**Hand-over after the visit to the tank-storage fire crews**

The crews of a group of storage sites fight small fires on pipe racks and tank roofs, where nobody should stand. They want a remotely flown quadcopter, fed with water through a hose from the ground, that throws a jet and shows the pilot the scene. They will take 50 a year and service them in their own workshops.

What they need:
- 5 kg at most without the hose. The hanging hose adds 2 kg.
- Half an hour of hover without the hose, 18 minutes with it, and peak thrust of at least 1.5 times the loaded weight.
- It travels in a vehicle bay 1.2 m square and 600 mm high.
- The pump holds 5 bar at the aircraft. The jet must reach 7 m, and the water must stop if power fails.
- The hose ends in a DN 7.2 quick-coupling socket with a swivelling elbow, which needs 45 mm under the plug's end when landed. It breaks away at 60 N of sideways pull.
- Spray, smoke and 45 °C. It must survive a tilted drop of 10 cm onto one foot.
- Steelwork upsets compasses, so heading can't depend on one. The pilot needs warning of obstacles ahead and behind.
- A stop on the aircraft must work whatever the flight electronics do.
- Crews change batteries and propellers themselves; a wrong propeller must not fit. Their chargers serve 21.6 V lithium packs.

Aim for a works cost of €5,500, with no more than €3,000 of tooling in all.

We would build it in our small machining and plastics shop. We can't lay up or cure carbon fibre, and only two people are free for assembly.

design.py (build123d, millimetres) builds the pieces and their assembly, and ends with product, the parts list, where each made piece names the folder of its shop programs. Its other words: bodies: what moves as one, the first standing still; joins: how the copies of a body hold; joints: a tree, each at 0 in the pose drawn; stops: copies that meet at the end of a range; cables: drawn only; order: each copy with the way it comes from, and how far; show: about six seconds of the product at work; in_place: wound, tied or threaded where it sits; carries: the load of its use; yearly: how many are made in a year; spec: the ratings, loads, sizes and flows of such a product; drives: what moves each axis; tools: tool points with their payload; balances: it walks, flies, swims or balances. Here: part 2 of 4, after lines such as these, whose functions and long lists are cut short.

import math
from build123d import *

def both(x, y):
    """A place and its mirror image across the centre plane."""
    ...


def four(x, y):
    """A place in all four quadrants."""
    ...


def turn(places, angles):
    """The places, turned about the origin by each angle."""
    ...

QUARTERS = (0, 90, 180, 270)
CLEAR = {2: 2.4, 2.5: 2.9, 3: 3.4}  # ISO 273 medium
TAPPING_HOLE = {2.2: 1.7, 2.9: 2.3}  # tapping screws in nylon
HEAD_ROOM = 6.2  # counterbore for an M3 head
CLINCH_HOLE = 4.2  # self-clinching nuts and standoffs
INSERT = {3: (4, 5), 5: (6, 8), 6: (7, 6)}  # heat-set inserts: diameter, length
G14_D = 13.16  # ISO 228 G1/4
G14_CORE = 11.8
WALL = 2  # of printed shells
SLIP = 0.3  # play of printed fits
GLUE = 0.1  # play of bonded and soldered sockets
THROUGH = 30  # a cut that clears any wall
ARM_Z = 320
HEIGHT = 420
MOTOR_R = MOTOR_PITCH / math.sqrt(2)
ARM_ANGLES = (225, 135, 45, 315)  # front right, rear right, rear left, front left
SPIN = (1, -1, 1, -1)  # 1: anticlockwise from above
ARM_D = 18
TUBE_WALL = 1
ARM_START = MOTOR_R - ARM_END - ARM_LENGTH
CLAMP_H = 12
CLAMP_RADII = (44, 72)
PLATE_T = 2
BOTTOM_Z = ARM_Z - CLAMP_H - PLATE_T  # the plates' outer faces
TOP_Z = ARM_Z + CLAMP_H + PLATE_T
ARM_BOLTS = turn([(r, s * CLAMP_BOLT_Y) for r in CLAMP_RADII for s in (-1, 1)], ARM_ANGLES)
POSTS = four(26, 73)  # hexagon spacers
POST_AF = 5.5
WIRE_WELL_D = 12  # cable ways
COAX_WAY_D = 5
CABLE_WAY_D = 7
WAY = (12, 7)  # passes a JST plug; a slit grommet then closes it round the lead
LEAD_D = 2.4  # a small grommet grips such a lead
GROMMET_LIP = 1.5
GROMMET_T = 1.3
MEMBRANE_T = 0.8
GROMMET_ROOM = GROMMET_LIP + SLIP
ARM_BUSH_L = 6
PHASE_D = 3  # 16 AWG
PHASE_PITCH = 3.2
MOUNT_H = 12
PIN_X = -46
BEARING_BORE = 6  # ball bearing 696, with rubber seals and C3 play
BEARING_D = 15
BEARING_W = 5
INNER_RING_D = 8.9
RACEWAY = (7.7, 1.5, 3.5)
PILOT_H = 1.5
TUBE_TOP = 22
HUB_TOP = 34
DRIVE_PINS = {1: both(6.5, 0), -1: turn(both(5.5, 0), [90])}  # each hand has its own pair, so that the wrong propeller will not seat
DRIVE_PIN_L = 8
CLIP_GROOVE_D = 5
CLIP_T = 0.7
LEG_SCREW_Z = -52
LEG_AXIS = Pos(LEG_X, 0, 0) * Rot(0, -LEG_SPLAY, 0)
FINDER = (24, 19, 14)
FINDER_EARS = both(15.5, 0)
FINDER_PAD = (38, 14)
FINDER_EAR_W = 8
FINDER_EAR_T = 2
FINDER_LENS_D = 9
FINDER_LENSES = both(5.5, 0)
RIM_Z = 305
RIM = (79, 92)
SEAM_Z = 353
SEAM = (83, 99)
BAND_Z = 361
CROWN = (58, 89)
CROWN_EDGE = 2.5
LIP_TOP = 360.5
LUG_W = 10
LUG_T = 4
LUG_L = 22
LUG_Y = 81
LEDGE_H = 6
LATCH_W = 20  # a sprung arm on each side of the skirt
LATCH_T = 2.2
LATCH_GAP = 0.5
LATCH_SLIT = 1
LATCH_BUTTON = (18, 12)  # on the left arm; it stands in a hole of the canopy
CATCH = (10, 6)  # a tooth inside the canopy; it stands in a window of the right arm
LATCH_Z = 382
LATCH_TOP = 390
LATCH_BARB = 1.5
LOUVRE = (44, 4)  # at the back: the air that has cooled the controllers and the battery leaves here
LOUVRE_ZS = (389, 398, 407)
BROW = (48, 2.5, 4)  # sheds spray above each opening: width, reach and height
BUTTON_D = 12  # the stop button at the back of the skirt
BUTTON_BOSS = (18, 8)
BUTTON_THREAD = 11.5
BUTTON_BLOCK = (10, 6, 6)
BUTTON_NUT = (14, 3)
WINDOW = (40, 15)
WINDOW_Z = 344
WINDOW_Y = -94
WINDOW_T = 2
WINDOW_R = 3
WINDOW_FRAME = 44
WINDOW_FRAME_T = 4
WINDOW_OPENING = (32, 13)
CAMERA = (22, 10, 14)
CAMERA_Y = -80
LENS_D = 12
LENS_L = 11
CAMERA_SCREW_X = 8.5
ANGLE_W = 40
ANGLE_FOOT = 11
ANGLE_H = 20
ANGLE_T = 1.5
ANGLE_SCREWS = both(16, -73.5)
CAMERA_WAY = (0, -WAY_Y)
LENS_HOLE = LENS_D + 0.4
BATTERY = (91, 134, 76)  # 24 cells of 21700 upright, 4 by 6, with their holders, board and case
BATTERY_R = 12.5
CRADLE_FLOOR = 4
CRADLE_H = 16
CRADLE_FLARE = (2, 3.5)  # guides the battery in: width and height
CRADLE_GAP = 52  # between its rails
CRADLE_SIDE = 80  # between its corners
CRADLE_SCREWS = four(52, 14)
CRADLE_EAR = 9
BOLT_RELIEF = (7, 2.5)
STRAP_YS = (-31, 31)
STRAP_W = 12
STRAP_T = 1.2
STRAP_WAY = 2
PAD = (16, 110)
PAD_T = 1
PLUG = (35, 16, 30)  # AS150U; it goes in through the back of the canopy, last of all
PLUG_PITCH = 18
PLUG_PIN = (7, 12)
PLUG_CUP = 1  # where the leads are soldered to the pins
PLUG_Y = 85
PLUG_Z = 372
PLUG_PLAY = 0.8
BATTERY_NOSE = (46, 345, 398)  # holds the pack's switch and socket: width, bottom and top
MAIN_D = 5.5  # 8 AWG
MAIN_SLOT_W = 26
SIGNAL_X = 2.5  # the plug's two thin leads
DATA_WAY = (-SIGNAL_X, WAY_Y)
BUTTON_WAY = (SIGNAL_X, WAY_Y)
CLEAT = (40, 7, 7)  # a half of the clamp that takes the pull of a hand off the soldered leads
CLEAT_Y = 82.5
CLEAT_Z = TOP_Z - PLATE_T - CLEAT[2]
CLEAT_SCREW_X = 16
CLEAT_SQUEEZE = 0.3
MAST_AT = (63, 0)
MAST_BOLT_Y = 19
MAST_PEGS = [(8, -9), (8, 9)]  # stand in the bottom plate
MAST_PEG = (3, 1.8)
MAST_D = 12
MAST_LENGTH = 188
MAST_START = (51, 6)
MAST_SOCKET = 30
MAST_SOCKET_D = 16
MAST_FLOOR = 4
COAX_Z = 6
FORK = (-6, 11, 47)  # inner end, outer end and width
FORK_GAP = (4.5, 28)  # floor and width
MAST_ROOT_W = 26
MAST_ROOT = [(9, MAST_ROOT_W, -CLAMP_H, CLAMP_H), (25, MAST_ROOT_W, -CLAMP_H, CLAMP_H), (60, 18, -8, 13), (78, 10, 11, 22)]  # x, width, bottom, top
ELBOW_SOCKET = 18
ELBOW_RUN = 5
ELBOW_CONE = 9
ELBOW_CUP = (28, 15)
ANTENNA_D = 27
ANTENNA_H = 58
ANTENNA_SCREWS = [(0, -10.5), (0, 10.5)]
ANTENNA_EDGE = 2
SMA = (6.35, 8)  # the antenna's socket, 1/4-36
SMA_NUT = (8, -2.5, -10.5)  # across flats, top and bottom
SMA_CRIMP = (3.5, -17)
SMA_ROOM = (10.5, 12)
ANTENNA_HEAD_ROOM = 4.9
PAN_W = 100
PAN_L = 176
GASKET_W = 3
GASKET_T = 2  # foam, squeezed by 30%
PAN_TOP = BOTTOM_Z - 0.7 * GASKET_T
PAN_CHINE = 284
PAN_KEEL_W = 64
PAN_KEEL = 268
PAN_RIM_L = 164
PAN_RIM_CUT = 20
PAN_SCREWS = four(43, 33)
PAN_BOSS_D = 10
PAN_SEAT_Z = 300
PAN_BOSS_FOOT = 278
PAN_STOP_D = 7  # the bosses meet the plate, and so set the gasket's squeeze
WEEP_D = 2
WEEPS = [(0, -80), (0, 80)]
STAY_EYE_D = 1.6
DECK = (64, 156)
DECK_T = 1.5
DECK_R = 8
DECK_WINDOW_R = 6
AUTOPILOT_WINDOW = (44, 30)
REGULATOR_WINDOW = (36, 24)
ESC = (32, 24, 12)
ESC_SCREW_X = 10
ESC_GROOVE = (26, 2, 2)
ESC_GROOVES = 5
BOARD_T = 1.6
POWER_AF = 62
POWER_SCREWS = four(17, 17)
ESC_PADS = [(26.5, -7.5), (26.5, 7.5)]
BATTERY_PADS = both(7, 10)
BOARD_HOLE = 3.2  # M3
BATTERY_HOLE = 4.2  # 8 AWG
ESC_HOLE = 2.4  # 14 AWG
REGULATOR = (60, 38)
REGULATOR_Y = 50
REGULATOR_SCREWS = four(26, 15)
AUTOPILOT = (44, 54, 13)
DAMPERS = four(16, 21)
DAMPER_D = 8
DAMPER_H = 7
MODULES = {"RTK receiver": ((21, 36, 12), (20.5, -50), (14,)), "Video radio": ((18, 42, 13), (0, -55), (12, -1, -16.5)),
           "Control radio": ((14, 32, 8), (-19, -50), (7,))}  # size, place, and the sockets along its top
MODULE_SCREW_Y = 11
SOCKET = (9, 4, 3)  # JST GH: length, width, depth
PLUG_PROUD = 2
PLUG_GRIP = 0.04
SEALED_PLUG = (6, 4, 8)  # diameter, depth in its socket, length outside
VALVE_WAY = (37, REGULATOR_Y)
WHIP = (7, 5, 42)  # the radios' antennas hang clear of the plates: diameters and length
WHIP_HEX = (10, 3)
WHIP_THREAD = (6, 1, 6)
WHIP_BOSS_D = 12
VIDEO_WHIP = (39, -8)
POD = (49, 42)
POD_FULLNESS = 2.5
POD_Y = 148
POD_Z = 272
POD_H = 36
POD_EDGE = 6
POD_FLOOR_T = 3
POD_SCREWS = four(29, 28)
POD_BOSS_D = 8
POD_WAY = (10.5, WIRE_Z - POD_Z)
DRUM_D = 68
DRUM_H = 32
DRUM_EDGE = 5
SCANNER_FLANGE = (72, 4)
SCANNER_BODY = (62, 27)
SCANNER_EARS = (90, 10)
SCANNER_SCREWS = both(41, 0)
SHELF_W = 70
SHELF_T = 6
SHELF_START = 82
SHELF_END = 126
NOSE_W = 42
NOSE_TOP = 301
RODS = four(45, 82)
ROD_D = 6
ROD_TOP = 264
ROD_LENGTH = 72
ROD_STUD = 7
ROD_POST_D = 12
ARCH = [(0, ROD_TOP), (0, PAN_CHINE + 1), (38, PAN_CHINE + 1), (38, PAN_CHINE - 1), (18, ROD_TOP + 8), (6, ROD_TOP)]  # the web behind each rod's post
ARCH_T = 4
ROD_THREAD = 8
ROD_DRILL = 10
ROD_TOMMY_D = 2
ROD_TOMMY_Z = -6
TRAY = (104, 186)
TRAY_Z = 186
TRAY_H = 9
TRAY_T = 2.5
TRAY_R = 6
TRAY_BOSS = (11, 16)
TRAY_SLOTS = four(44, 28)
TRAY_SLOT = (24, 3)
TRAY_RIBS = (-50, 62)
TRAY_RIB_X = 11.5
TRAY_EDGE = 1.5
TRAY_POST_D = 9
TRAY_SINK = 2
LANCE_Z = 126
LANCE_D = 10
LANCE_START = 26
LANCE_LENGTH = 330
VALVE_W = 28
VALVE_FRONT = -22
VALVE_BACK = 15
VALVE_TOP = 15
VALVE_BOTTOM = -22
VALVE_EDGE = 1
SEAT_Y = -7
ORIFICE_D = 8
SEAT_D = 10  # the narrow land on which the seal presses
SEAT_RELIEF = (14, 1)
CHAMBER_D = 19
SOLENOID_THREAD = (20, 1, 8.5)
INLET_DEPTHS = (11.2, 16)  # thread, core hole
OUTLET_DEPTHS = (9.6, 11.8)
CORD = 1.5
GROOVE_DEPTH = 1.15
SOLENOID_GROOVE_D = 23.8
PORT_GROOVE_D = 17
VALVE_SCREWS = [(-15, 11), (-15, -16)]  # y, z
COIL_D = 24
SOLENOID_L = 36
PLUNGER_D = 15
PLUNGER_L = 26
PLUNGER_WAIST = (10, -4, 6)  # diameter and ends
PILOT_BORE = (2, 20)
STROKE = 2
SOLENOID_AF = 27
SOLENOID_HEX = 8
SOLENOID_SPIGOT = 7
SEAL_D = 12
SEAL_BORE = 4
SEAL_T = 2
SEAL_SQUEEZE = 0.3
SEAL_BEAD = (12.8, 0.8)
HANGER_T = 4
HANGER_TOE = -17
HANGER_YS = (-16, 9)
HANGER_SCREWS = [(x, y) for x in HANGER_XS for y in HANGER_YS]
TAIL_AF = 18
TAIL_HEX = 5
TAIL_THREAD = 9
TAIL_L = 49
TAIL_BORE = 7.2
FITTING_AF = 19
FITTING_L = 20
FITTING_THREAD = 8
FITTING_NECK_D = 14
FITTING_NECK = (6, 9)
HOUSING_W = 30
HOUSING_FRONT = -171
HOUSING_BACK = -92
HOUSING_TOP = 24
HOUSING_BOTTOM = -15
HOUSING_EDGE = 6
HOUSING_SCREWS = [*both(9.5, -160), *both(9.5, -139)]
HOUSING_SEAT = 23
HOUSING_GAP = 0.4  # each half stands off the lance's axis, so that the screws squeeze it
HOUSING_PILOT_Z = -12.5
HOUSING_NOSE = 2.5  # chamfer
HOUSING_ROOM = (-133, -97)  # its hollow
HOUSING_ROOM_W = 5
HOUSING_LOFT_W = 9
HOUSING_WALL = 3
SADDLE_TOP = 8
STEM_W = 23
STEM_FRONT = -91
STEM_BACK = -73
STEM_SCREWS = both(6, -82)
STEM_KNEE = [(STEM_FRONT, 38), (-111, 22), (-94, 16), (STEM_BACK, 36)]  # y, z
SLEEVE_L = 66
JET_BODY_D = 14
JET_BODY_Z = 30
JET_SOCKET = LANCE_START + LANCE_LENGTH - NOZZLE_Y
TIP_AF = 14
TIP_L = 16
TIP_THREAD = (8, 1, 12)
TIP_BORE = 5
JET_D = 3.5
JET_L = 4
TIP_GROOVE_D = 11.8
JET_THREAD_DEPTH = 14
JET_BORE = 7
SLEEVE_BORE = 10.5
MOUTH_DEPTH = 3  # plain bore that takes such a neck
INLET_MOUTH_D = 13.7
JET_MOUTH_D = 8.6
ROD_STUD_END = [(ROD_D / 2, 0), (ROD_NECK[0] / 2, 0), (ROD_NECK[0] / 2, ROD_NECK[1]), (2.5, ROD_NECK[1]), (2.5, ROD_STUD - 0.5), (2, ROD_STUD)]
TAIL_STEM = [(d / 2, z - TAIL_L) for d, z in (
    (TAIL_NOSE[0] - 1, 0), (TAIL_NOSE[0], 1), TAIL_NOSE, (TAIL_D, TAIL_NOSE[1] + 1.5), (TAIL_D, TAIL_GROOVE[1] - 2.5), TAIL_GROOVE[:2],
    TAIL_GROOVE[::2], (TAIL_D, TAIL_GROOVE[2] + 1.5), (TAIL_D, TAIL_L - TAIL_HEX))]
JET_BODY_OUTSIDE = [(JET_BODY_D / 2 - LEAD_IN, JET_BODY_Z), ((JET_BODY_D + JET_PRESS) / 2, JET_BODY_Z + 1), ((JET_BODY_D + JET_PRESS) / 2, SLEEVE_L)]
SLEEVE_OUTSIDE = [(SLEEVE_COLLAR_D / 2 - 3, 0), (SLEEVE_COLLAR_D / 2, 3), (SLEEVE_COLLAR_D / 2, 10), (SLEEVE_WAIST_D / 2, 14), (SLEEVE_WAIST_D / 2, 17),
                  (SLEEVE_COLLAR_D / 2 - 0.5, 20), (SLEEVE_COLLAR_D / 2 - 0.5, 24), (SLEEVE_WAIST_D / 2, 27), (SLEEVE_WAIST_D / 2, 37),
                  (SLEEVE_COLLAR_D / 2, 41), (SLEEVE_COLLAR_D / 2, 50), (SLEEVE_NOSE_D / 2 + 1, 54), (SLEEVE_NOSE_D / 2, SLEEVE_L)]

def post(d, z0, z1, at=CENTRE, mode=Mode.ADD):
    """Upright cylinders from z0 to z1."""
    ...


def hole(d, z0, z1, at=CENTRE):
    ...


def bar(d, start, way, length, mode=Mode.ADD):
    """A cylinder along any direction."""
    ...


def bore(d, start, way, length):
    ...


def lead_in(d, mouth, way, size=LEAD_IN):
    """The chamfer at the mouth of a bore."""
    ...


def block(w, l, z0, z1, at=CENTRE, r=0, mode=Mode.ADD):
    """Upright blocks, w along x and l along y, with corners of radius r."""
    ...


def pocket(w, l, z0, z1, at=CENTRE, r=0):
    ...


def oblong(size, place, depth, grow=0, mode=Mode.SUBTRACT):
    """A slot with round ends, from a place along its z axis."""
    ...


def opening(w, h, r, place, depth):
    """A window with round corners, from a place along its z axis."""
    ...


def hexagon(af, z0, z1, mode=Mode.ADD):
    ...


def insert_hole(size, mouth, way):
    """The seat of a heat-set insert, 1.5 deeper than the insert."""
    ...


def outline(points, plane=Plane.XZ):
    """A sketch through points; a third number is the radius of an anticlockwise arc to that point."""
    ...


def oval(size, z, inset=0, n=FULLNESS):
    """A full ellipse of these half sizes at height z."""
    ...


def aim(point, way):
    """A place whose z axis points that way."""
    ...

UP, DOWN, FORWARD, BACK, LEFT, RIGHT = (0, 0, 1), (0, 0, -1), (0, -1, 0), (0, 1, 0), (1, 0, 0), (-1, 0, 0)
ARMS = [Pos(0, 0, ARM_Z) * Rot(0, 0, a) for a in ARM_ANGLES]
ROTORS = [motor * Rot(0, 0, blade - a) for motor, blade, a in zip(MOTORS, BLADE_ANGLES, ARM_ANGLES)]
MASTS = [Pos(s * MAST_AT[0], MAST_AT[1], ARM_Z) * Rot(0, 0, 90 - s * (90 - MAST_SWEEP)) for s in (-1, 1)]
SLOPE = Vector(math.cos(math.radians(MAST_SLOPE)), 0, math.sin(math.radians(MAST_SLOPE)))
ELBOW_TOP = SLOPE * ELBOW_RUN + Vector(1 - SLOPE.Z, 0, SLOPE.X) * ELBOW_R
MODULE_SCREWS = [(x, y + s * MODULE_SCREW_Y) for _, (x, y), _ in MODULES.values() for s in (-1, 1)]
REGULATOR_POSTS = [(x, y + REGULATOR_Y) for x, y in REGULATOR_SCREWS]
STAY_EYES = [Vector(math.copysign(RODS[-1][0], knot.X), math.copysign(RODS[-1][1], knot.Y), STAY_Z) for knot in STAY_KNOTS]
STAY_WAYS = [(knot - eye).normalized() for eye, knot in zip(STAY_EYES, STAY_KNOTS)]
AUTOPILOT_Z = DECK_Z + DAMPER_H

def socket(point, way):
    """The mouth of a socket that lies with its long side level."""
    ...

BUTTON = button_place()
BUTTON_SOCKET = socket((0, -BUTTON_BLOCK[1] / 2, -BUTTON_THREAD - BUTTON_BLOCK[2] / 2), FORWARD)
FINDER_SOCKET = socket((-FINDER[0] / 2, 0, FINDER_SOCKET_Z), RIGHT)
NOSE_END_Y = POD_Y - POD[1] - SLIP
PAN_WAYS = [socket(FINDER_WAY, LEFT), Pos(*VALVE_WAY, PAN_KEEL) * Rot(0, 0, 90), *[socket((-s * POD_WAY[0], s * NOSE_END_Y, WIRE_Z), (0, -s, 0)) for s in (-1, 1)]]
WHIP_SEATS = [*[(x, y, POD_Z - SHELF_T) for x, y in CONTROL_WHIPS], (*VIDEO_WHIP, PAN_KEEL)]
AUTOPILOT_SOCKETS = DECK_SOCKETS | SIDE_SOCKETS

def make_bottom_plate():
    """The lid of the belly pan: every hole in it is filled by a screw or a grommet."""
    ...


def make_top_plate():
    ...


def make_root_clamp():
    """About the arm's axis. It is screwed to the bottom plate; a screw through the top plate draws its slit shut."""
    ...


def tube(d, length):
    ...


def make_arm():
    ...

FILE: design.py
def make_rangefinder():
    with BuildPart() as finder:
        block(FINDER[0], FINDER[1], -FINDER[2], 0, r=3)
        block(FINDER_PAD[0], FINDER_EAR_W, -FINDER_EAR_T, 0, r=3)
        hole(CLEAR[2], -FINDER_EAR_T, 0, FINDER_EARS)
        hole(FINDER_LENS_D, -FINDER[2], 1 - FINDER[2], FINDER_LENSES)
        bore(SEALED_PLUG[0], FINDER_SOCKET.position, LEFT, SEALED_PLUG[1])
    return finder.part


# Canopy and skirt, about the middle of their seam
def canopy_size(z):
    """Half sizes of the canopy's oval at a height above its band."""
    return [low + (high - low) * (z - BAND_Z) / (HEIGHT - BAND_Z) for low, high in zip(SEAM, CROWN)]


def canopy_wall(z, out):
    """A point on the inside of its left wall, moved outward."""
    return canopy_size(max(z, BAND_Z))[0] - WALL + out, z - SEAM_Z


RIGHT_HALF = Plane.XZ.rotated((0, 0, 180))


def brow(z):
    """The drip ledge over an opening in the back, whose top edge is at height z."""
    w, reach, high = BROW
    with BuildPart() as ledge:
        loft([oval(canopy_size(z), z - SEAM_Z, -reach), oval(canopy_size(z), z + 1 - SEAM_Z, -reach), oval(canopy_size(z + high), z + high - SEAM_Z, SLIP)], ruled=True)
        block(w, 2 * SEAM[1], 0, HEIGHT - SEAM_Z, [(0, SEAM[1])], mode=Mode.INTERSECT)
    return ledge.part


def make_canopy():
    """Its sloping walls press the latches aside as it comes down. With the battery's plug out, press the button and tip it off to the right."""
    band, top = BAND_Z - SEAM_Z, HEIGHT - SEAM_Z
    openings = [(PLUG[0] + 2 * PLUG_PLAY, PLUG[1] + 2 * PLUG_PLAY, PLUG_Z), *[(*LOUVRE, z) for z in LOUVRE_ZS]]
    with BuildPart() as canopy:
        loft([oval(SEAM, 0), oval(SEAM, band), oval(CROWN, top)], ruled=True)
        fillet(canopy.edges().group_by(Axis.Z)[-1], CROWN_EDGE)
        for _, h, z in openings:
            add(brow(z + h / 2 + SLIP))
        loft([oval(SEAM, -1, WALL), oval(SEAM, band - 0.3, WALL), oval(CROWN, top - WALL, WALL - 0.6)], ruled=True, mode=Mode.SUBTRACT)
        for w, h, z in openings:
            opening(w, h, 1.5, socket((0, 0, z - SEAM_Z), BACK), 2 * SEAM[1])
        opening(*(size + 2 * SLIP for size in LATCH_BUTTON), SLIP, socket((0, 0, LATCH_Z - SEAM_Z), LEFT), SEAM[0])
        low, high = LATCH_Z - CATCH[1] / 2, LATCH_Z + CATCH[1] / 2
        extrude(outline([canopy_wall(low, 0.5), canopy_wall(high, 0.5), canopy_wall(high, -LATCH_GAP - LATCH_BARB)], RIGHT_HALF), CATCH[0] / 2, both=True)
    return canopy.part


def latch_section(low, high, inner, outer):
    """A strip along the inside of the canopy's left wall, at these distances outward."""
    heights = [low, BAND_Z, high] if low < BAND_Z else [low, high]
    return [*[canopy_wall(z, outer) for z in heights], *[canopy_wall(z, inner) for z in reversed(heights)]]


def make_skirt():
    """Hangs on four lugs from the top plate; the canopy laps over its lip, so that spray runs off."""
    rim, lip, plate, axis, window = (z - SEAM_Z for z in (RIM_Z, LIP_TOP, TOP_Z, ARM_Z, WINDOW_Z))
    with BuildPart() as skirt:
        loft([oval(RIM, rim), oval(SEAM, 0)])
        extrude(oval(SEAM, -1, WALL + SLIP), lip + 1)
        loft([oval(RIM, rim - 1, WALL), oval(SEAM, -LEDGE_H, WALL + 0.8), oval(SEAM, -LEDGE_H / 2, 2 * WALL + SLIP), oval(SEAM, lip + 1, 2 * WALL + SLIP)],
             ruled=True, mode=Mode.SUBTRACT)
        block(LUG_W, LUG_L, plate, plate + LUG_T, four(POSTS[-1][0], LUG_Y), r=4)
        hole(CLEAR[3], plate, plate + LUG_T, POSTS)
        block(WINDOW_FRAME, WINDOW_FRAME_T, plate + 0.5, -0.5, [(0, WINDOW_Y)])
        with BuildSketch(Plane.XZ.offset(-WINDOW_Y)):
            with Locations((0, window)):
                RectangleRounded(WINDOW[0] + SLIP, WINDOW[1] + SLIP, WINDOW_R)
        extrude(amount=THROUGH, mode=Mode.SUBTRACT)
        with BuildSketch(Plane.XZ.offset(-WINDOW_Y)):
            with Locations((0, window)):
                RectangleRounded(*WINDOW_OPENING, WINDOW_R)
        extrude(amount=WINDOW_FRAME_T, both=True, mode=Mode.SUBTRACT)
        for a in ARM_ANGLES:
            with BuildSketch(Plane.YZ.rotated((0, 0, a)).offset(RIM[0] - THROUGH / 3)):
                SlotCenterPoint((0, rim), (0, axis), ARM_D + 1)
            extrude(amount=THROUGH, mode=Mode.SUBTRACT)
        for mast in MASTS:
            with Locations(Pos(0, 0, -SEAM_Z) * mast * Pos(RIM[0] - MAST_AT[0], 0, SLIP - CLAMP_H)):
                Box(THROUGH, MAST_ROOT_W + 1, 4 * CLAMP_H, mode=Mode.SUBTRACT)
        opening(MAIN_SLOT_W, 2 * (CLEAT_Z + MAIN_D / 2 + 1 - RIM_Z), MAIN_D / 2, socket((0, CLEAT_Y, rim), BACK), THROUGH)
        pocket(2 * SEAM[0], LATCH_W + 2 * LATCH_SLIT, 0, lip)
        for half in (Plane.XZ, RIGHT_HALF):
            extrude(outline(latch_section(SEAM_Z - 1, LATCH_TOP, -LATCH_GAP - LATCH_T, -LATCH_GAP), half), LATCH_W / 2, both=True)
        extrude(outline(latch_section(LATCH_Z - LATCH_BUTTON[1] / 2, LATCH_Z + LATCH_BUTTON[1] / 2, -WALL, LATCH_BARB)), LATCH_BUTTON[0] / 2, both=True)
        opening(*(size + 2 * SLIP for size in CATCH), SLIP, socket((0, 0, LATCH_Z - SEAM_Z), RIGHT), SEAM[0])
        face, inward = BUTTON.position - (0, 0, SEAM_Z), -BUTTON.z_axis.direction
        bar(BUTTON_BOSS[0], face, inward, BUTTON_BOSS[1])
        bore(BUTTON_D + SLIP, face, inward, BUTTON_BOSS[1])
    return skirt.part


def make_camera_window():
    with BuildPart() as pane:
        block(*WINDOW, 0, WINDOW_T, r=WINDOW_R)
    return pane.part


def angle_outline(long, high, t):
    """An angle's section, with its heel at the origin and an inner radius of one thickness."""
    return [(long, 0), (long, t), (2 * t, t), (t, 2 * t, -t), (t, high), (0, high), (0, 2 * t), (2 * t, 0, 2 * t)]


ANGLE_Y = CAMERA_Y - ANGLE_T


def grommet_notch():
    with BuildSketch() as notch:
        with Locations((0, CAMERA_WAY[1] - ANGLE_Y - WAY[1] / 2 - GROMMET_ROOM)):
            RectangleRounded(WAY[0] + 2 * GROMMET_ROOM, 2 * ANGLE_FOOT, WAY[1] / 2 + GROMMET_ROOM, align=(Align.CENTER, Align.MIN))
    return notch.sketch


def make_camera_bracket():
    """About its heel on the top plate."""
    lens = WINDOW_Z - TOP_Z
    with BuildPart() as bracket:
        extrude(outline(angle_outline(ANGLE_FOOT + ANGLE_T, ANGLE_H, ANGLE_T), Plane.YZ), ANGLE_W / 2, both=True)
        hole(CLEAR[3], 0, ANGLE_T, [(x, y - ANGLE_Y) for x, y in ANGLE_SCREWS])
        extrude(grommet_notch(), ANGLE_T, mode=Mode.SUBTRACT)
        bore(LENS_HOLE, (0, 0, lens), BACK, ANGLE_T)
        for s in (-1, 1):
            bore(CLEAR[2], (s * CAMERA_SCREW_X, 0, lens), BACK, ANGLE_T)
    return bracket.part


def make_camera():
    with BuildPart() as camera:
        with BuildSketch():
            RectangleRounded(CAMERA[0], CAMERA[2], 2)
        extrude(amount=-CAMERA[1])
        post(LENS_D, 0, LENS_L)
        hole(LENS_D - 3, LENS_L - 1, LENS_L)
        hole(2, -5, 0, both(CAMERA_SCREW_X, 0))
    return camera.part


# Battery
def make_battery_cradle():
    """Two rails with flared corners; the cooling air passes between them."""
    w, l, (flare, rise) = BATTERY[0] + 2 * SLIP, BATTERY[1] + 2 * SLIP, CRADLE_FLARE
    with BuildPart() as cradle:
        for wall, floor, mode in ((WALL, 0, Mode.ADD), (0, CRADLE_FLOOR, Mode.SUBTRACT)):
            for z, grow in ((floor, wall), (CRADLE_H - rise, wall), (CRADLE_H, wall + flare)):
                with BuildSketch(Plane.XY.offset(z)):
                    RectangleRounded(w + 2 * grow, l + 2 * grow, BATTERY_R + SLIP + grow)
            loft(ruled=True, mode=mode)
        pocket(2 * w, CRADLE_SIDE, CRADLE_FLOOR, CRADLE_H)
        pocket(CRADLE_GAP, 2 * l, 0, CRADLE_H)
        block(2 * CRADLE_SCREWS[1][0] + CRADLE_EAR, CRADLE_EAR, 0, CRADLE_FLOOR, [(0, y) for _, y in CRADLE_SCREWS[::2]], r=3)
        hole(BOLT_RELIEF[0], 0, BOLT_RELIEF[1], [p for p in ARM_BOLTS if CRADLE_GAP / 2 < abs(p[0]) < w / 2])
        for y in STRAP_YS:
            pocket(2 * w, STRAP_W + 1, 0, STRAP_WAY, [(0, y)])
            pocket(2 * WALL + 2 * SLIP, STRAP_W + 1, 0, CRADLE_H, both(w / 2 + WALL, y))
        hole(CLEAR[3], 0, CRADLE_FLOOR, CRADLE_SCREWS)
    return cradle.part


def make_battery_pad():
    """Cushions the battery, and keeps it from sliding."""
    with BuildPart() as pad:
        block(*PAD, 0, PAD_T, r=3)
    return pad.part


BATTERY_Z = TOP_Z + CRADLE_FLOOR + PAD_T


def make_battery():
    w, low, high = BATTERY_NOSE
    with BuildPart() as battery:
        block(BATTERY[0], BATTERY[1], 0, BATTERY[2], r=BATTERY_R)
        block(w, PLUG_Y, low - BATTERY_Z, high - BATTERY_Z, [(0, PLUG_Y / 2)], r=3)
        for x, y in both(PLUG_PITCH / 2, PLUG_Y):
            bore(PLUG_PIN[0], (x, y, PLUG_Z - BATTERY_Z), FORWARD, PLUG_PIN[1])
    return battery.part


def make_battery_plug():
    with BuildPart() as plug:
        block(PLUG[0], PLUG[1], 0, PLUG[2], r=3)
        post(PLUG_PIN[0] + PLUG_GRIP, 0.5 - PLUG_PIN[1], 0, both(PLUG_PITCH / 2, 0))
        hole(MAIN_D, PLUG_CUP, PLUG[2], both(PLUG_PITCH / 2, 0))
        hole(LEAD_D, PLUG_CUP, PLUG[2], both(SIGNAL_X, 0))
    return plug.part


def make_lead_cleat():
    """One of two like halves, about the middle of their joint; its grooves are narrower than the leads."""
    with BuildPart() as cleat:
        block(CLEAT[0], CLEAT[1], 0, CLEAT[2], r=2)
        for d, x in ((MAIN_D, PLUG_PITCH / 2), (LEAD_D, SIGNAL_X)):
            for s in (-1, 1):
                bore(d - CLEAT_SQUEEZE, (s * x, -CLEAT[1], 0), BACK, 2 * CLEAT[1])
        hole(CLEAR[3], 0, CLEAT[2], both(CLEAT_SCREW_X, 0))
    return cleat.part


def make_battery_strap():
    low, high = STRAP_WAY, CRADLE_FLOOR + PAD_T + BATTERY[2]
    with BuildPart() as strap:
        with BuildSketch(Plane.XZ):
            with Locations((0, (low + high) / 2)):
                RectangleRounded(BATTERY[0] + 2 * STRAP_T, high - low + 2 * STRAP_T, STRAP_T)
                Rectangle(BATTERY[0], high - low, mode=Mode.SUBTRACT)
        extrude(amount=STRAP_W / 2, both=True)
    return strap.part


# Masts
def make_mast_bracket():
    """Its fork is bolted between the plates, astride a speed controller."""
    start = Vector(MAST_START[0], 0, MAST_START[1])
    with BuildPart() as bracket:
        block(FORK[1] - FORK[0], FORK[2], -CLAMP_H, CLAMP_H, [((FORK[0] + FORK[1]) / 2, 0)], r=4)
        pocket(THROUGH, FORK_GAP[1], -CLAMP_H, CLAMP_H, [(FORK_GAP[0] - THROUGH / 2, 0)])
        for x, w, low, high in MAST_ROOT:
            with BuildSketch(Plane.YZ.offset(x)):
                with Locations((0, (low + high) / 2)):
                    RectangleRounded(w, high - low, 3)
        loft(ruled=True)
        bar(MAST_SOCKET_D, start - SLOPE * MAST_FLOOR, SLOPE, MAST_SOCKET + MAST_FLOOR)
        bore(MAST_D + SLIP, start, SLOPE, 2 * MAST_SOCKET)
        lead_in(MAST_D + SLIP, start + SLOPE * MAST_SOCKET, -SLOPE)
        bore(COAX_WAY_D, (0, 0, COAX_Z), LEFT, MAST_START[0] + MAST_FLOOR)
        hole(CLEAR[3], -CLAMP_H, CLAMP_H, [(0, -MAST_BOLT_Y), (0, MAST_BOLT_Y)])
        post(MAST_PEG[0], -CLAMP_H - MAST_PEG[1], -CLAMP_H, MAST_PEGS)
    return bracket.part


def make_mast():
    return tube(MAST_D, MAST_LENGTH)


def make_mast_elbow():
    """About the end of the mast tube; its cup houses the antenna's plug."""
    x, _, z = ELBOW_TOP
    top = z + ELBOW_CUP[1]
    with BuildPart() as elbow:
        with BuildLine(mode=Mode.PRIVATE) as path:
            run = Line(SLOPE * -ELBOW_SOCKET, SLOPE * ELBOW_RUN)
            TangentArc(run @ 1, ELBOW_TOP, tangent=SLOPE)
        mouth = Plane(SLOPE * -ELBOW_SOCKET, z_dir=SLOPE)
        with BuildSketch(mouth):
            Circle(MAST_SOCKET_D / 2)
        sweep(path=path.line)
        with Locations((x, 0, z - ELBOW_CONE / 2)):
            Cone(MAST_D / 2, ELBOW_CUP[0] / 2, ELBOW_CONE)
        post(ELBOW_CUP[0], z, top, [(x, 0)])
        with BuildSketch(mouth):
            Circle(CABLE_WAY_D / 2)
        sweep(path=path.line, mode=Mode.SUBTRACT)
        hole(CABLE_WAY_D + 1, z - 1, top, [(x, 0)])
        hole(SMA_ROOM[0], top - SMA_ROOM[1], top, [(x, 0)])
        bore(MAST_D + SLIP, (0, 0, 0), -SLOPE, ELBOW_SOCKET)
        lead_in(MAST_D + SLIP, SLOPE * -ELBOW_SOCKET, SLOPE)
        screws = [(x, y) for _, y in ANTENNA_SCREWS]
        hole(CLEAR[2.5], z - 2, top, screws)
        hole(ANTENNA_HEAD_ROOM, z - ELBOW_CONE, z - 1, screws)
    return elbow.part


def make_antenna():
    with BuildPart() as antenna:
        post(ANTENNA_D, 0, ANTENNA_H)
        fillet(antenna.edges().group_by(Axis.Z)[-1], ANTENNA_EDGE)
        post(SMA[0], -SMA[1], 0)  # SMA socket
        hole(2.5, 0, 6, ANTENNA_SCREWS)
    return antenna.part


def make_antenna_plug():
    """SMA, crimped on the coaxial lead."""
    with BuildPart() as plug:
        hexagon(*SMA_NUT)
        post(*SMA_CRIMP, SMA_NUT[2])
        hole(SMA[0], -SMA[1], 0)
    return plug.part


# Belly
def pan_section(inset):
    w, keel, slant = PAN_W / 2 - inset, PAN_KEEL_W / 2 - 0.4 * inset, 0.45 * inset
    return outline([(-w, BOTTOM_Z + 1), (-w, PAN_CHINE + slant), (-keel, PAN_KEEL + inset), (keel, PAN_KEEL + inset), (w, PAN_CHINE + slant), (w, BOTTOM_Z + 1)])


def pan_rim(inset):
    with BuildSketch() as plan:
        Rectangle(PAN_W - 2 * inset, PAN_RIM_L - 2 * inset)
        chamfer(plan.vertices(), PAN_RIM_CUT - 0.6 * inset)
    return plan.sketch


def pan_room():
    with BuildPart() as room:
        extrude(pan_section(WALL), PAN_L / 2 - WALL, both=True)
        pocket(PAN_W, PAN_L, PAN_TOP - WALL, BOTTOM_Z + 1)
        extrude(Pos(0, 0, PAN_TOP - WALL) * pan_rim(GASKET_W), 2 * WALL)
        block(NOSE_W - 2 * WALL, 2 * (NOSE_END_Y - WALL), POD_Z, NOSE_TOP - WALL, r=1)
    return room.part


def make_belly_pan():
    """Covers the avionics, and carries the pods at its ends and the tray's rods at its corners. Built at its height in the aircraft."""
    with BuildPart() as pan:
        extrude(pan_section(0), PAN_L / 2, both=True)
        pocket(PAN_W, PAN_L, PAN_TOP, BOTTOM_Z + 1)
        for x, y in RODS:
            s, t = math.copysign(1, x), math.copysign(1, y)
            arch = [(y - t * back, z) for back, z in ARCH]
            extrude(outline(arch, Plane.YZ.offset(s * (PAN_W - ARCH_T) / 2)), ARCH_T / 2, both=True)
        for s in (-1, 1):
            block(SHELF_W, SHELF_END - SHELF_START, POD_Z - SHELF_T, POD_Z, [(0, s * (SHELF_END + SHELF_START) / 2)], r=5)
            block(NOSE_W, NOSE_END_Y - SHELF_START, POD_Z, NOSE_TOP, [(0, s * (NOSE_END_Y + SHELF_START) / 2)], r=3)
            hole(DRUM_D + 1, POD_Z - SHELF_T, POD_Z, [(0, s * POD_Y)])
            hole(CLEAR[3], POD_Z - SHELF_T, POD_Z, both(POD_SCREWS[-1][0], s * (POD_Y - POD_SCREWS[-1][1])))
        oblong(WAY, PAN_WAYS[1], PAN_CHINE - PAN_KEEL, GROMMET_ROOM + WALL, Mode.ADD)
        post(WHIP_BOSS_D, PAN_KEEL, PAN_CHINE, [VIDEO_WHIP])
        add(pan_room(), mode=Mode.SUBTRACT)
        post(ROD_POST_D, ROD_TOP, PAN_TOP, RODS)
        post(PAN_BOSS_D, PAN_BOSS_FOOT, PAN_TOP, PAN_SCREWS)
        post(PAN_STOP_D, PAN_TOP, BOTTOM_Z, PAN_SCREWS)
        hole(HEAD_ROOM, PAN_KEEL, PAN_SEAT_Z, PAN_SCREWS)
        hole(CLEAR[3], PAN_SEAT_Z, BOTTOM_Z, PAN_SCREWS)
        for x, y in RODS:
            insert_hole(5, (x, y, ROD_TOP), UP)
        for eye, way in zip(STAY_EYES, STAY_WAYS):
            bore(STAY_EYE_D, eye - way * ROD_POST_D * 0.6, way, 1.5 * ROD_POST_D)
        for place in PAN_WAYS:
            oblong(WAY, place, WALL)
        oblong(WAY, PAN_WAYS[1] * Pos(0, 0, WALL), PAN_CHINE - PAN_KEEL, GROMMET_ROOM)
        for seat in WHIP_SEATS:
            bore(INSERT[6][0], seat, UP, PAN_CHINE - PAN_KEEL)
        hole(WEEP_D, PAN_KEEL, PAN_KEEL + WALL, WEEPS)
    return pan.part


def make_pan_gasket():
    with BuildPart() as gasket:
        extrude(pan_rim(0), GASKET_T)
        extrude(pan_rim(GASKET_W), GASKET_T, mode=Mode.SUBTRACT)
    return gasket.part


def make_avionics_deck():
    with BuildPart() as deck:
        block(*DECK, 0, DECK_T, r=DECK_R)
        hole(CLEAR[3], 0, DECK_T, POSTS)
        hole(CLEAR[2.5], 0, DECK_T, DAMPERS + MODULE_SCREWS)
        hole(CLINCH_HOLE, 0, DECK_T, REGULATOR_POSTS)
        pocket(*AUTOPILOT_WINDOW, 0, DECK_T, r=DECK_WINDOW_R)
        pocket(*REGULATOR_WINDOW, 0, DECK_T, [(0, REGULATOR_Y)], r=DECK_WINDOW_R)
    return deck.part


def make_power_board():
    with BuildPart() as board:
        with BuildSketch():
            RegularPolygon(POWER_AF / 2, 8, major_radius=False, rotation=22.5)
        extrude(amount=BOARD_T)
        hole(WIRE_WELL_D, 0, BOARD_T)
        hole(BOARD_HOLE, 0, BOARD_T, POWER_SCREWS)
        hole(BATTERY_HOLE, 0, BOARD_T, BATTERY_PADS)
        hole(ESC_HOLE, 0, BOARD_T, turn(ESC_PADS, QUARTERS))
    return board.part


def make_regulator_board():
    with BuildPart() as board:
        block(*REGULATOR, 0, BOARD_T, r=3)
        hole(BOARD_HOLE, 0, BOARD_T, REGULATOR_SCREWS)
    return board.part


def make_speed_controller():
    with BuildPart() as esc:
        block(ESC[0], ESC[1], 0, ESC[2], r=1.5)
        with Locations((ESC[0] / 2, 0, ESC[2])):
            with GridLocations(0, 2 * ESC_GROOVE[1], 1, ESC_GROOVES):
                Box(*ESC_GROOVE, align=(Align.MAX, Align.CENTER, Align.MAX), mode=Mode.SUBTRACT)
        hole(2.5, 0, 6, both(ESC_SCREW_X, 0))
    return esc.part


def make_autopilot():
    with BuildPart() as pilot:
        block(AUTOPILOT[0], AUTOPILOT[1], 0, AUTOPILOT[2], r=3)
        chamfer(pilot.edges().group_by(Axis.Z)[-1], 1)
        with Locations(*[Pos(0, 0, -AUTOPILOT_Z) * place for place in AUTOPILOT_SOCKETS.values()]):
            Box(*SOCKET, align=(Align.CENTER, Align.CENTER, Align.MAX), mode=Mode.SUBTRACT)
        hole(2.5, 0, 5, DAMPERS)
    return pilot.part


def make_damper():
    with BuildPart() as damper:
        revolve(outline([(0, 0), (DAMPER_D / 2, 0), (DAMPER_D / 2, 1), (DAMPER_D / 2, DAMPER_H - 1, -4), (DAMPER_D / 2, DAMPER_H), (0, DAMPER_H)]), Axis.Z)
        post(2.5, DAMPER_H, DAMPER_H + 4)
        hole(2.5, 0, 4.5)
    return damper.part


def make_module(name):
    """A cased radio or receiver, with two tapped holes and its sockets."""
    (w, l, h), _, sockets = MODULES[name]
    with BuildPart() as module:
        block(w, l, 0, h, r=1.5)
        pocket(*SOCKET[:2], h - SOCKET[2], h, [(0, y) for y in sockets])
        hole(2.5, 0, 5, [(0, -MODULE_SCREW_Y), (0, MODULE_SCREW_Y)])
    return module.part


# Scanner pods, about the middle of their underside
def make_pod_hood():
    with BuildPart() as hood:
        extrude(oval(POD, 0, n=POD_FULLNESS), POD_H)
        fillet(hood.edges().group_by(Axis.Z)[-1], POD_EDGE)
        loft([oval(POD, -1, WALL, POD_FULLNESS), oval(POD, POD_H - WALL - 2, WALL, POD_FULLNESS), oval(POD, POD_H - WALL, WALL + 2, POD_FULLNESS)],
             ruled=True, mode=Mode.SUBTRACT)
        post(POD_BOSS_D, POD_FLOOR_T, POD_H - WALL + 0.5, POD_SCREWS)
        for x, y in POD_SCREWS:
            insert_hole(3, (x, y, POD_FLOOR_T), UP)
        oblong(WAY, socket((POD_WAY[0], POD[1], POD_WAY[1]), FORWARD), 3 * WALL, GROMMET_ROOM)
    return hood.part


def make_pod_floor():
    with BuildPart() as floor:
        extrude(oval(POD, 0, WALL + SLIP, POD_FULLNESS), POD_FLOOR_T)
        hole(DRUM_D + 2 * SLIP, 0, POD_FLOOR_T)
        hole(CLEAR[3], 0, POD_FLOOR_T, POD_SCREWS)
        hole(CLEAR[2.5], 0, POD_FLOOR_T, SCANNER_SCREWS)
    return floor.part


def make_scanner():
    flange = POD_FLOOR_T + SCANNER_FLANGE[1]
    with BuildPart() as scanner:
        post(DRUM_D, -DRUM_H, POD_FLOOR_T)
        fillet(scanner.edges().group_by(Axis.Z)[0], DRUM_EDGE)
        post(SCANNER_FLANGE[0], POD_FLOOR_T, flange)
        block(*SCANNER_EARS, POD_FLOOR_T, flange, r=4)
        post(SCANNER_BODY[0], flange, SCANNER_BODY[1])
        hole(2.5, POD_FLOOR_T, flange, SCANNER_SCREWS)
    return scanner.part


# Tray and spray unit
def make_hanger_rod():
    """About its upper shoulder: an M5 stud above, an M3 hole below."""
    with BuildPart() as rod:
        revolve(outline([(0, -ROD_LENGTH), (ROD_D / 2 - 0.3, -ROD_LENGTH), (ROD_D / 2, 0.3 - ROD_LENGTH), *ROD_STUD_END, (0, ROD_STUD)]), Axis.Z)
        hole(3, -ROD_LENGTH, ROD_THREAD - ROD_LENGTH)
        hole(2.5, -ROD_LENGTH, ROD_DRILL - ROD_LENGTH)
        bore(ROD_TOMMY_D, (0, -ROD_D, ROD_TOMMY_Z), BACK, 2 * ROD_D)
    return rod.part


ROD_SEAT = ROD_TOP - ROD_LENGTH - TRAY_Z

def make_tray():
    """About the middle of its top face."""
    with BuildPart() as tray:
        block(*TRAY, -TRAY_H, 0, r=TRAY_R)
        fillet(tray.edges().group_by(Axis.Z)[-1], TRAY_EDGE)
        pocket(TRAY[0] - 2 * TRAY_T, TRAY[1] - 2 * TRAY_T, -TRAY_H, -TRAY_T, r=TRAY_R - TRAY_T)
        block(TRAY_T, TRAY[1] - TRAY_T, -TRAY_H, -TRAY_T, both(TRAY_RIB_X, 0))
        block(TRAY[0] - TRAY_T, TRAY_T, -TRAY_H, -TRAY_T, [(0, y) for y in TRAY_RIBS + HANGER_YS])
        post(TRAY_POST_D, -TRAY_H, -TRAY_T, HANGER_SCREWS)
        block(STEM_W + 2 * WALL, STEM_BACK - STEM_FRONT, -TRAY_H, -TRAY_T, [(0, (STEM_BACK + STEM_FRONT) / 2)])
        post(TRAY_BOSS[0], -TRAY_H, TRAY_BOSS[1], RODS)
        hole(ROD_D + SLIP, ROD_SEAT, TRAY_BOSS[1], RODS)
        for x, y in RODS:
            lead_in(ROD_D + SLIP, (x, y, TRAY_BOSS[1]), DOWN)
        hole(HEAD_ROOM, -TRAY_H, 0, RODS)
        hole(HEAD_ROOM, -TRAY_SINK, 0, HANGER_SCREWS + STEM_SCREWS)
        hole(CLEAR[3], -TRAY_H, ROD_SEAT, RODS + HANGER_SCREWS + STEM_SCREWS)
        oblong(WAY, Pos(*VALVE_WAY, -TRAY_T), TRAY_T)
        pocket(TRAY_SLOT[1], TRAY_SLOT[0], -TRAY_T, 0, TRAY_SLOTS, r=1.4)
    return tray.part


UNDER_TRAY = TRAY_Z - TRAY_H - LANCE_Z
HANGER_HEEL = VALVE_W / 2 + HANGER_T


def make_valve_bracket():
    """Takes the weight and the pull of the hose from the valve to the tray."""
    section = angle_outline(HANGER_HEEL - HANGER_TOE, UNDER_TRAY - VALVE_BOTTOM, HANGER_T)
    with BuildPart() as bracket:
        extrude(outline([(HANGER_HEEL - p[0], UNDER_TRAY - p[1], *p[2:]) for p in section], Plane.XZ.offset(-VALVE_BACK)), VALVE_BACK - VALVE_FRONT, dir=FORWARD)
        hole(CLINCH_HOLE, UNDER_TRAY - HANGER_T, UNDER_TRAY, HANGER_SCREWS)
        for y, z in VALVE_SCREWS:
            bore(CLINCH_HOLE, (HANGER_HEEL, y, z), RIGHT, HANGER_T)
    return bracket.part


def valve_outline():
    """The body's back face."""
    with BuildSketch(Plane.XZ.offset(-VALVE_BACK)) as back:
        with Locations((0, (VALVE_TOP + VALVE_BOTTOM) / 2)):
            RectangleRounded(VALVE_W, VALVE_TOP - VALVE_BOTTOM, VALVE_EDGE)
    return back.sketch


def make_valve_body():
    """Angle valve: in from below, round the plunger, through the seat and out to the front, so that the water presses it shut. Both ports G1/4."""
    with BuildPart() as body:
        extrude(valve_outline(), VALVE_BACK - VALVE_FRONT, dir=FORWARD)
        for d, depth in ((SOLENOID_GROOVE_D, GROOVE_DEPTH), SOLENOID_THREAD[::2], (CHAMBER_D, VALVE_BACK - SEAT_Y)):
            bore(d, (0, VALVE_BACK, 0), FORWARD, depth)
        bore(SEAT_RELIEF[0], (0, SEAT_Y, 0), FORWARD, SEAT_RELIEF[1])
        bar(SEAT_D, (0, SEAT_Y, 0), FORWARD, SEAT_RELIEF[1])
        for d, depth in ((PORT_GROOVE_D, GROOVE_DEPTH), (INLET_MOUTH_D, MOUTH_DEPTH), (G14_D, INLET_DEPTHS[0]), (G14_CORE, INLET_DEPTHS[1])):
            bore(d, (0, 0, VALVE_BOTTOM), UP, depth)
        for d, depth in ((PORT_GROOVE_D, GROOVE_DEPTH), (G14_D, OUTLET_DEPTHS[0]), (G14_CORE, OUTLET_DEPTHS[1]), (ORIFICE_D, -VALVE_FRONT)):
            bore(d, (0, VALVE_FRONT, 0), BACK, depth)
        for y, z in VALVE_SCREWS:
            bore(CLEAR[3], (-VALVE_W / 2, y, z), LEFT, VALVE_W)
    return body.part


def make_solenoid():
    """A cartridge, along its axis from the middle of the valve; its pilot valve and spring are inside."""
    end = VALVE_BACK + SOLENOID_L
    with BuildPart() as solenoid:
        post(SOLENOID_THREAD[0], VALVE_BACK - SOLENOID_SPIGOT, VALVE_BACK)
        hexagon(SOLENOID_AF, VALVE_BACK, VALVE_BACK + SOLENOID_HEX)
        post(COIL_D, VALVE_BACK + SOLENOID_HEX, end)
        hole(PLUNGER_D + 0.2, 0, SEAT_Y + PLUNGER_L + STROKE)
        hole(SEALED_PLUG[0], end - SEALED_PLUG[1], end)
    return solenoid.part


def make_plunger():
    """The pilot valve drains the room behind the plunger through its bore to the outlet; the inlet's pressure then lifts it."""
    with BuildPart() as plunger:
        post(PLUNGER_D, SEAT_Y, PLUNGER_WAIST[1])
        post(*PLUNGER_WAIST)
        post(PLUNGER_D, PLUNGER_WAIST[2], SEAT_Y + PLUNGER_L)
        add(make_valve_seal(), mode=Mode.SUBTRACT)
        hole(PILOT_BORE[0], SEAT_Y, SEAT_Y + PILOT_BORE[1])
    return plunger.part


def make_valve_seal():
    """A spare part: its bead snaps into the plunger's undercut."""
    top = SEAT_Y + SEAL_T - SEAL_SQUEEZE
    with BuildPart() as seal:
        post(SEAL_D, top - SEAL_T, top)
        post(SEAL_BEAD[0], top - SEAL_BEAD[1], top)
        hole(SEAL_BORE, top - SEAL_T, top)
    return seal.part


def make_hose_tail():
    """Plug of a DN 7.2 quick coupling, G1/4 male: the hose's socket latches in its groove and swivels on it."""
    with BuildPart() as tail:
        revolve(outline([(0, -TAIL_L), *TAIL_STEM, (G14_D / 2, -TAIL_HEX), (G14_D / 2, TAIL_THREAD - 1), (G14_D / 2 - 1, TAIL_THREAD), (0, TAIL_THREAD)]), Axis.Z)
        hexagon(TAIL_AF, -TAIL_HEX, 0)
        hole(TAIL_BORE, -TAIL_L, TAIL_THREAD)
    return tail.part


def make_lance_fitting():
    with BuildPart() as fitting:
        post(G14_D, -FITTING_THREAD, 0)
        hexagon(FITTING_AF, 0, FITTING_NECK[0])
        post(FITTING_NECK_D, *FITTING_NECK)
        hexagon(FITTING_AF, FITTING_NECK[1], FITTING_L)
        hole(LANCE_D, LANCE_START + VALVE_FRONT, FITTING_L)
        hole(TAIL_BORE, -FITTING_THREAD, FITTING_L)
    return fitting.part


def make_lance():
    return tube(LANCE_D, LANCE_LENGTH)


def housing_body():
    with BuildPart() as body:
        block(HOUSING_W, HOUSING_BACK - HOUSING_FRONT, HOUSING_BOTTOM, HOUSING_TOP, [(0, (HOUSING_BACK + HOUSING_FRONT) / 2)])
        fillet(body.edges().filter_by(Axis.Y), HOUSING_EDGE)
        chamfer(body.faces().sort_by(Axis.Y)[0].edges(), HOUSING_NOSE)
        pocket(HOUSING_ROOM_W, HOUSING_ROOM[1] - HOUSING_ROOM[0], HOUSING_BOTTOM + HOUSING_WALL, SADDLE_TOP + 1, both(HOUSING_SCREWS[1][0], sum(HOUSING_ROOM) / 2), r=2)
        pocket(HOUSING_W - 2 * HOUSING_WALL, HOUSING_ROOM[1] - HOUSING_ROOM[0], SADDLE_TOP, HOUSING_TOP - HOUSING_WALL, [(0, sum(HOUSING_ROOM) / 2)], r=2)
        pocket(HOUSING_LOFT_W, HOUSING_ROOM[1] - HOUSING_FRONT - HOUSING_WALL, SADDLE_TOP, HOUSING_TOP - HOUSING_WALL,
               [(0, (HOUSING_ROOM[1] + HOUSING_FRONT + HOUSING_WALL) / 2)], r=2)
        bore(LANCE_D, (0, HOUSING_FRONT, 0), BACK, -HOUSING_FRONT)
    return body.part


def make_lance_housing():
    """The upper half, with the stem that hangs from the tray."""
    stem = [(STEM_BACK, UNDER_TRAY), (STEM_FRONT, UNDER_TRAY), *STEM_KNEE]
    with BuildPart() as housing:
        add(housing_body())
        extrude(outline(stem, Plane.YZ), STEM_W / 2, both=True)
        split(bisect_by=Plane.XY.offset(HOUSING_GAP))
        hole(HEAD_ROOM, HOUSING_SEAT, HOUSING_TOP, HOUSING_SCREWS)
        hole(CLEAR[3], 0, HOUSING_TOP, HOUSING_SCREWS)
        for x, y in STEM_SCREWS:
            insert_hole(3, (x, y, UNDER_TRAY), DOWN)
    return housing.part


def make_lance_cap():
    with BuildPart() as cap:
        add(housing_body())
        split(bisect_by=Plane.XY.offset(-HOUSING_GAP), keep=Keep.BOTTOM)
        hole(TAPPING_HOLE[2.9], HOUSING_PILOT_Z, 0, HOUSING_SCREWS)
    return cap.part


def make_nozzle_body():
    with BuildPart() as body:
        revolve(outline([(0, JET_BODY_Z), *JET_BODY_OUTSIDE, (0, SLEEVE_L)]), Axis.Z)
        hole(LANCE_D + GLUE, JET_BODY_Z, JET_SOCKET)
        hole(JET_BORE, JET_BODY_Z, SLEEVE_L)
        hole(TIP_THREAD[0], SLEEVE_L - JET_THREAD_DEPTH, SLEEVE_L)
        hole(JET_MOUTH_D, SLEEVE_L - MOUTH_DEPTH, SLEEVE_L)
        hole(TIP_GROOVE_D, SLEEVE_L - GROOVE_DEPTH, SLEEVE_L)
    return body.part


def make_nozzle_sleeve():
    with BuildPart() as sleeve:
        revolve(outline([(0, 0), *SLEEVE_OUTSIDE, (0, SLEEVE_L)]), Axis.Z)
        hole(SLEEVE_BORE, 0, SLEEVE_L)
        hole(JET_BODY_D, JET_BODY_Z, SLEEVE_L)
        lead_in(JET_BODY_D, (0, 0, SLEEVE_L), DOWN)
    return sleeve.part


TIP_NOSE = [(TIP_AF / 2 - 0.5, 6), (TIP_AF / 2 - 0.5, TIP_L - 2), (TIP_AF / 2 - 2, TIP_L)]


def make_nozzle_tip():
    d, _, length = TIP_THREAD
    with BuildPart() as tip:
        revolve(outline([(0, -length), (d / 2 - 0.9, -length), (d / 2, 0.9 - length), (d / 2, TIP_NOSE[0][1]), *TIP_NOSE, (0, TIP_L)]), Axis.Z)
        hexagon(TIP_AF, 0, TIP_NOSE[0][1])
        hole(TIP_BORE, -length, TIP_L - JET_L)
        with Locations((0, 0, TIP_L - JET_L)):  # the drill's point leads the water into the jet
            Cone(TIP_BORE / 2, 0, TIP_BORE / 2 * math.tan(math.radians(20)), align=(Align.CENTER, Align.CENTER, Align.MIN), mode=Mode.SUBTRACT)
        hole(JET_D, -length, TIP_L)
    return tip.part


# Standard parts
def make_cap_screw(d, length):
    """ISO 4762."""
    head = {2.5: 4.5, 3: 5.5}[d]
    with BuildPart() as screw:
        revolve(outline([(0, -length), (d / 2 - 0.3, -length), (d / 2, 0.3 - length), (d / 2, 0), (head / 2, 0), (head / 2, d - 0.25), (head / 2 - 0.25, d), (0, d)]), Axis.Z)
        hexagon(d - 0.5, d / 2, d, Mode.SUBTRACT)
    return screw.part


def make_round_screw(d, length, head, high, point=0.3):
    """ISO 7380 button heads, and pan heads."""
    with BuildPart() as screw:
        revolve(outline([(0, -length), (max(d / 2 - point, 0.3), -length), (d / 2, point - length), (d / 2, 0), (head / 2, 0), (head / 2, high / 5),
                         (d / 2 - 0.1, high, head / 2), (0, high)]), Axis.Z)
        hexagon(d * 2 / 3, high / 3, high, Mode.SUBTRACT)
    return screw.part


def make_button_screw(d, length):
    return make_round_screw(d, length, *{2.5: (4.7, 1.4), 3: (5.7, 1.65)}[d])


def make_tapping_screw(d, length):
    """ISO 7049."""
    return make_round_screw(d, length, *{2.2: (4, 1.8), 2.9: (5.5, 2.4)}[d], TAPPING_HOLE[d])


def make_lock_nut():
    with BuildPart() as nut:
        hexagon(5.5, 0, 2.4)
        post(5.2, 2.4, 4)
        hole(3, 0, 4)
    return nut.part


def make_bush(outside, inside, z0, z1):
    """Inserts, standoffs, washers and pins."""
    with BuildPart() as bush:
        post(outside, z0, z1)
        if inside:
            hole(inside, z0, z1)
    return bush.part


def make_inner_ring():
    with BuildPart() as ring:
        post(INNER_RING_D, 0, BEARING_W)
        hole(INNER_RING_D, *RACEWAY[1:])
        post(*RACEWAY)
        hole(BEARING_BORE, 0, BEARING_W)
    return ring.part


def make_outer_ring():
    d, low, high = RACEWAY
    with BuildPart() as ring:
        post(BEARING_D, 0, BEARING_W)
        hole(INNER_RING_D + 0.2, 0, BEARING_W)
        post(BEARING_D, low + 0.05, high - 0.05)
        hole(d + 0.2, 0, BEARING_W)
    return ring.part


def make_clinch_nut():
    with BuildPart() as nut:
        post(6.3, 0, 1.5)
        post(CLINCH_HOLE, -0.9, 0)
        hole(3, -0.9, 1.5)
    return nut.part


def make_spacer(length, stud):
    with BuildPart() as spacer:
        hexagon(POST_AF, 0, length)
        hole(3, 0, 8)
        post(3, length, length + stud) if stud else hole(3, length - 8, length)
    return spacer.part


def make_e_clip():
    with BuildPart() as clip:
        post(11, 0, CLIP_T)
        hole(CLIP_GROOVE_D, 0, CLIP_T)
        pocket(6, 4.1, 0, CLIP_T, [(3, 0)])
    return clip.part


def make_o_ring(inside):
    with BuildPart() as ring:
        Torus((inside + CORD) / 2, CORD / 2)
    return ring.part


def make_grommet(d):
    """For a hole of this size in a panel as thick as the centre plates."""
    with BuildPart() as grommet:
        post(d + 2 * GROMMET_LIP, -GROMMET_T, 0)
        post(d, 0, PLATE_T)
        post(d + 2 * GROMMET_LIP, PLATE_T, PLATE_T + GROMMET_T)
        hole(d - 2 * GROMMET_T, -GROMMET_T, PLATE_T + GROMMET_T)
    return grommet.part


def make_small_grommet():
    """Its membrane is slit to the hole, so that it goes round a lead whose plug has passed."""
    with BuildPart() as grommet:
        oblong(WAY, Pos(), PLATE_T, mode=Mode.ADD)
        for z in (-GROMMET_T, PLATE_T):
            oblong(WAY, Pos(0, 0, z), GROMMET_T, GROMMET_LIP, Mode.ADD)
        oblong(WAY, Pos(0, 0, -GROMMET_T), PLATE_T + 2 * GROMMET_T - MEMBRANE_T, -GROMMET_T)
        hole(LEAD_D, 0, PLATE_T + GROMMET_T)
    return grommet.part


def make_arm_bush():
    """Keeps the phase wires off the sawn end of the arm, and spray from running through it to the controllers."""
    bore_d = ARM_D - 2 * TUBE_WALL
    with BuildPart() as bush:
        post(ARM_D, -GROMMET_T, 0)
        post(bore_d + SLIP, 0, ARM_BUSH_L)
        hole(bore_d - 2 * GROMMET_T, 0, ARM_BUSH_L)
        oblong((2 * PHASE_PITCH + PHASE_D, PHASE_D), Rot(0, 0, 90), -GROMMET_T)
    return bush.part


def make_whip():
    """Its lead comes out through the hollow stud."""
    foot, tip, length = WHIP
    with BuildPart() as whip:
        hexagon(WHIP_HEX[0], 0, WHIP_HEX[1])
        with Locations((0, 0, WHIP_HEX[1] + length / 2)):
            Cone(foot / 2, tip / 2, length)
        fillet(whip.edges().group_by(Axis.Z)[-1], 2)
        post(WHIP_THREAD[0], -WHIP_THREAD[2], 0)
    return whip.part


def make_sealed_plug():
    d, depth, length = SEALED_PLUG
    with BuildPart() as plug:
        post(d + PLUG_GRIP, -depth, length)
    return plug.part


def make_signal_plug():
    with BuildPart() as plug:
        block(SOCKET[0] + PLUG_GRIP, SOCKET[1] + PLUG_GRIP, -SOCKET[2], PLUG_PROUD)
    return plug.part


def make_safety_button():
    with BuildPart() as button:
        block(*BUTTON_BLOCK[:2], -BUTTON_THREAD - BUTTON_BLOCK[2], -BUTTON_THREAD)
        post(BUTTON_D, -BUTTON_THREAD, 0)
        post(BUTTON_D + 4, 0, 1.5)
        post(BUTTON_D, 1.5, 5)
        with Locations(BUTTON_SOCKET):
            Box(*SOCKET, align=(Align.CENTER, Align.CENTER, Align.MAX), mode=Mode.SUBTRACT)
    return button.part


def make_button_nut():
    with BuildPart() as nut:
        hexagon(BUTTON_NUT[0], 0, BUTTON_NUT[1])
        hole(BUTTON_D, 0, BUTTON_NUT[1])
    return nut.part


def places(points, z, way=UP, on=Location()):
    return [on * aim((x, y, z), way) for x, y in points]


def each(frames, local):
    return [frame * place for frame in frames for place in local]


if __name__ == "__main__":
    m3x6, m3x8, m3x14, m3x22, m3x35 = (make_button_screw(3, length) for length in (6, 8, 14, 22, 35))
    m25x5, m25x6, lock_nut, clinch_nut = make_button_screw(2.5, 5), make_button_screw(2.5, 6), make_lock_nut(), make_clinch_nut()
    m3_insert, standoff = make_bush(INSERT[3][0], 3, -INSERT[3][1], 0), make_bush(CLINCH_HOLE, 3, 0, 6)
    BEARINGS = [Pos(0, 0, -PILOT_H), Pos(0, 0, TUBE_TOP - BEARING_W)]
    CLAMPS = [Pos(r, 0, 0) for r in CLAMP_RADII]
    PINS = [Pos(CLAMP_RADII[0], 0, -CLAMP_H), Pos(MOTOR_R + PIN_X, 0, -MOUNT_H)]
    PROPELLER_PINS = [place for rotor, spin in zip(ROTORS, SPIN) for place in places(DRIVE_PINS[spin], HUB_TOP - DRIVE_PIN_L / 2, on=rotor)]
    LEG_SCREW = LEG_AXIS * Pos(0, 0, LEG_SCREW_Z)
    SEAM_AT, TRAY_AT, ARM_ROOT = Pos(0, 0, SEAM_Z), Pos(0, 0, TRAY_Z), Pos(ARM_START, 0, 0) * Rot(0, 90, 0)
    SMALL_GROMMETS = [*[Pos(x, y, BOTTOM_Z) for x, y in (CAMERA_WAY, DATA_WAY)], *[Pos(x, y, TOP_Z - PLATE_T) for x, y in (CAMERA_WAY, BUTTON_WAY)], *PAN_WAYS]

    def copies(piece, where):
        return [place * piece for place in where]

    assembly = Compound(children=[
        Pos(0, 0, BOTTOM_Z) * make_bottom_plate(),  # Bottom plate-1
        Pos(0, 0, TOP_Z - PLATE_T) * make_top_plate(),  # Top plate-1
        *copies(make_root_clamp(), each(ARMS, CLAMPS)),  # Root clamp
        *copies(make_arm(), each(ARMS, [ARM_ROOT])),  # Arm
        *copies(m3x8, places(ARM_BOLTS, BOTTOM_Z, DOWN)),  # Clamp foot screw
        *copies(make_button_screw(3, 18), places(ARM_BOLTS, TOP_Z)),  # Clamp screw
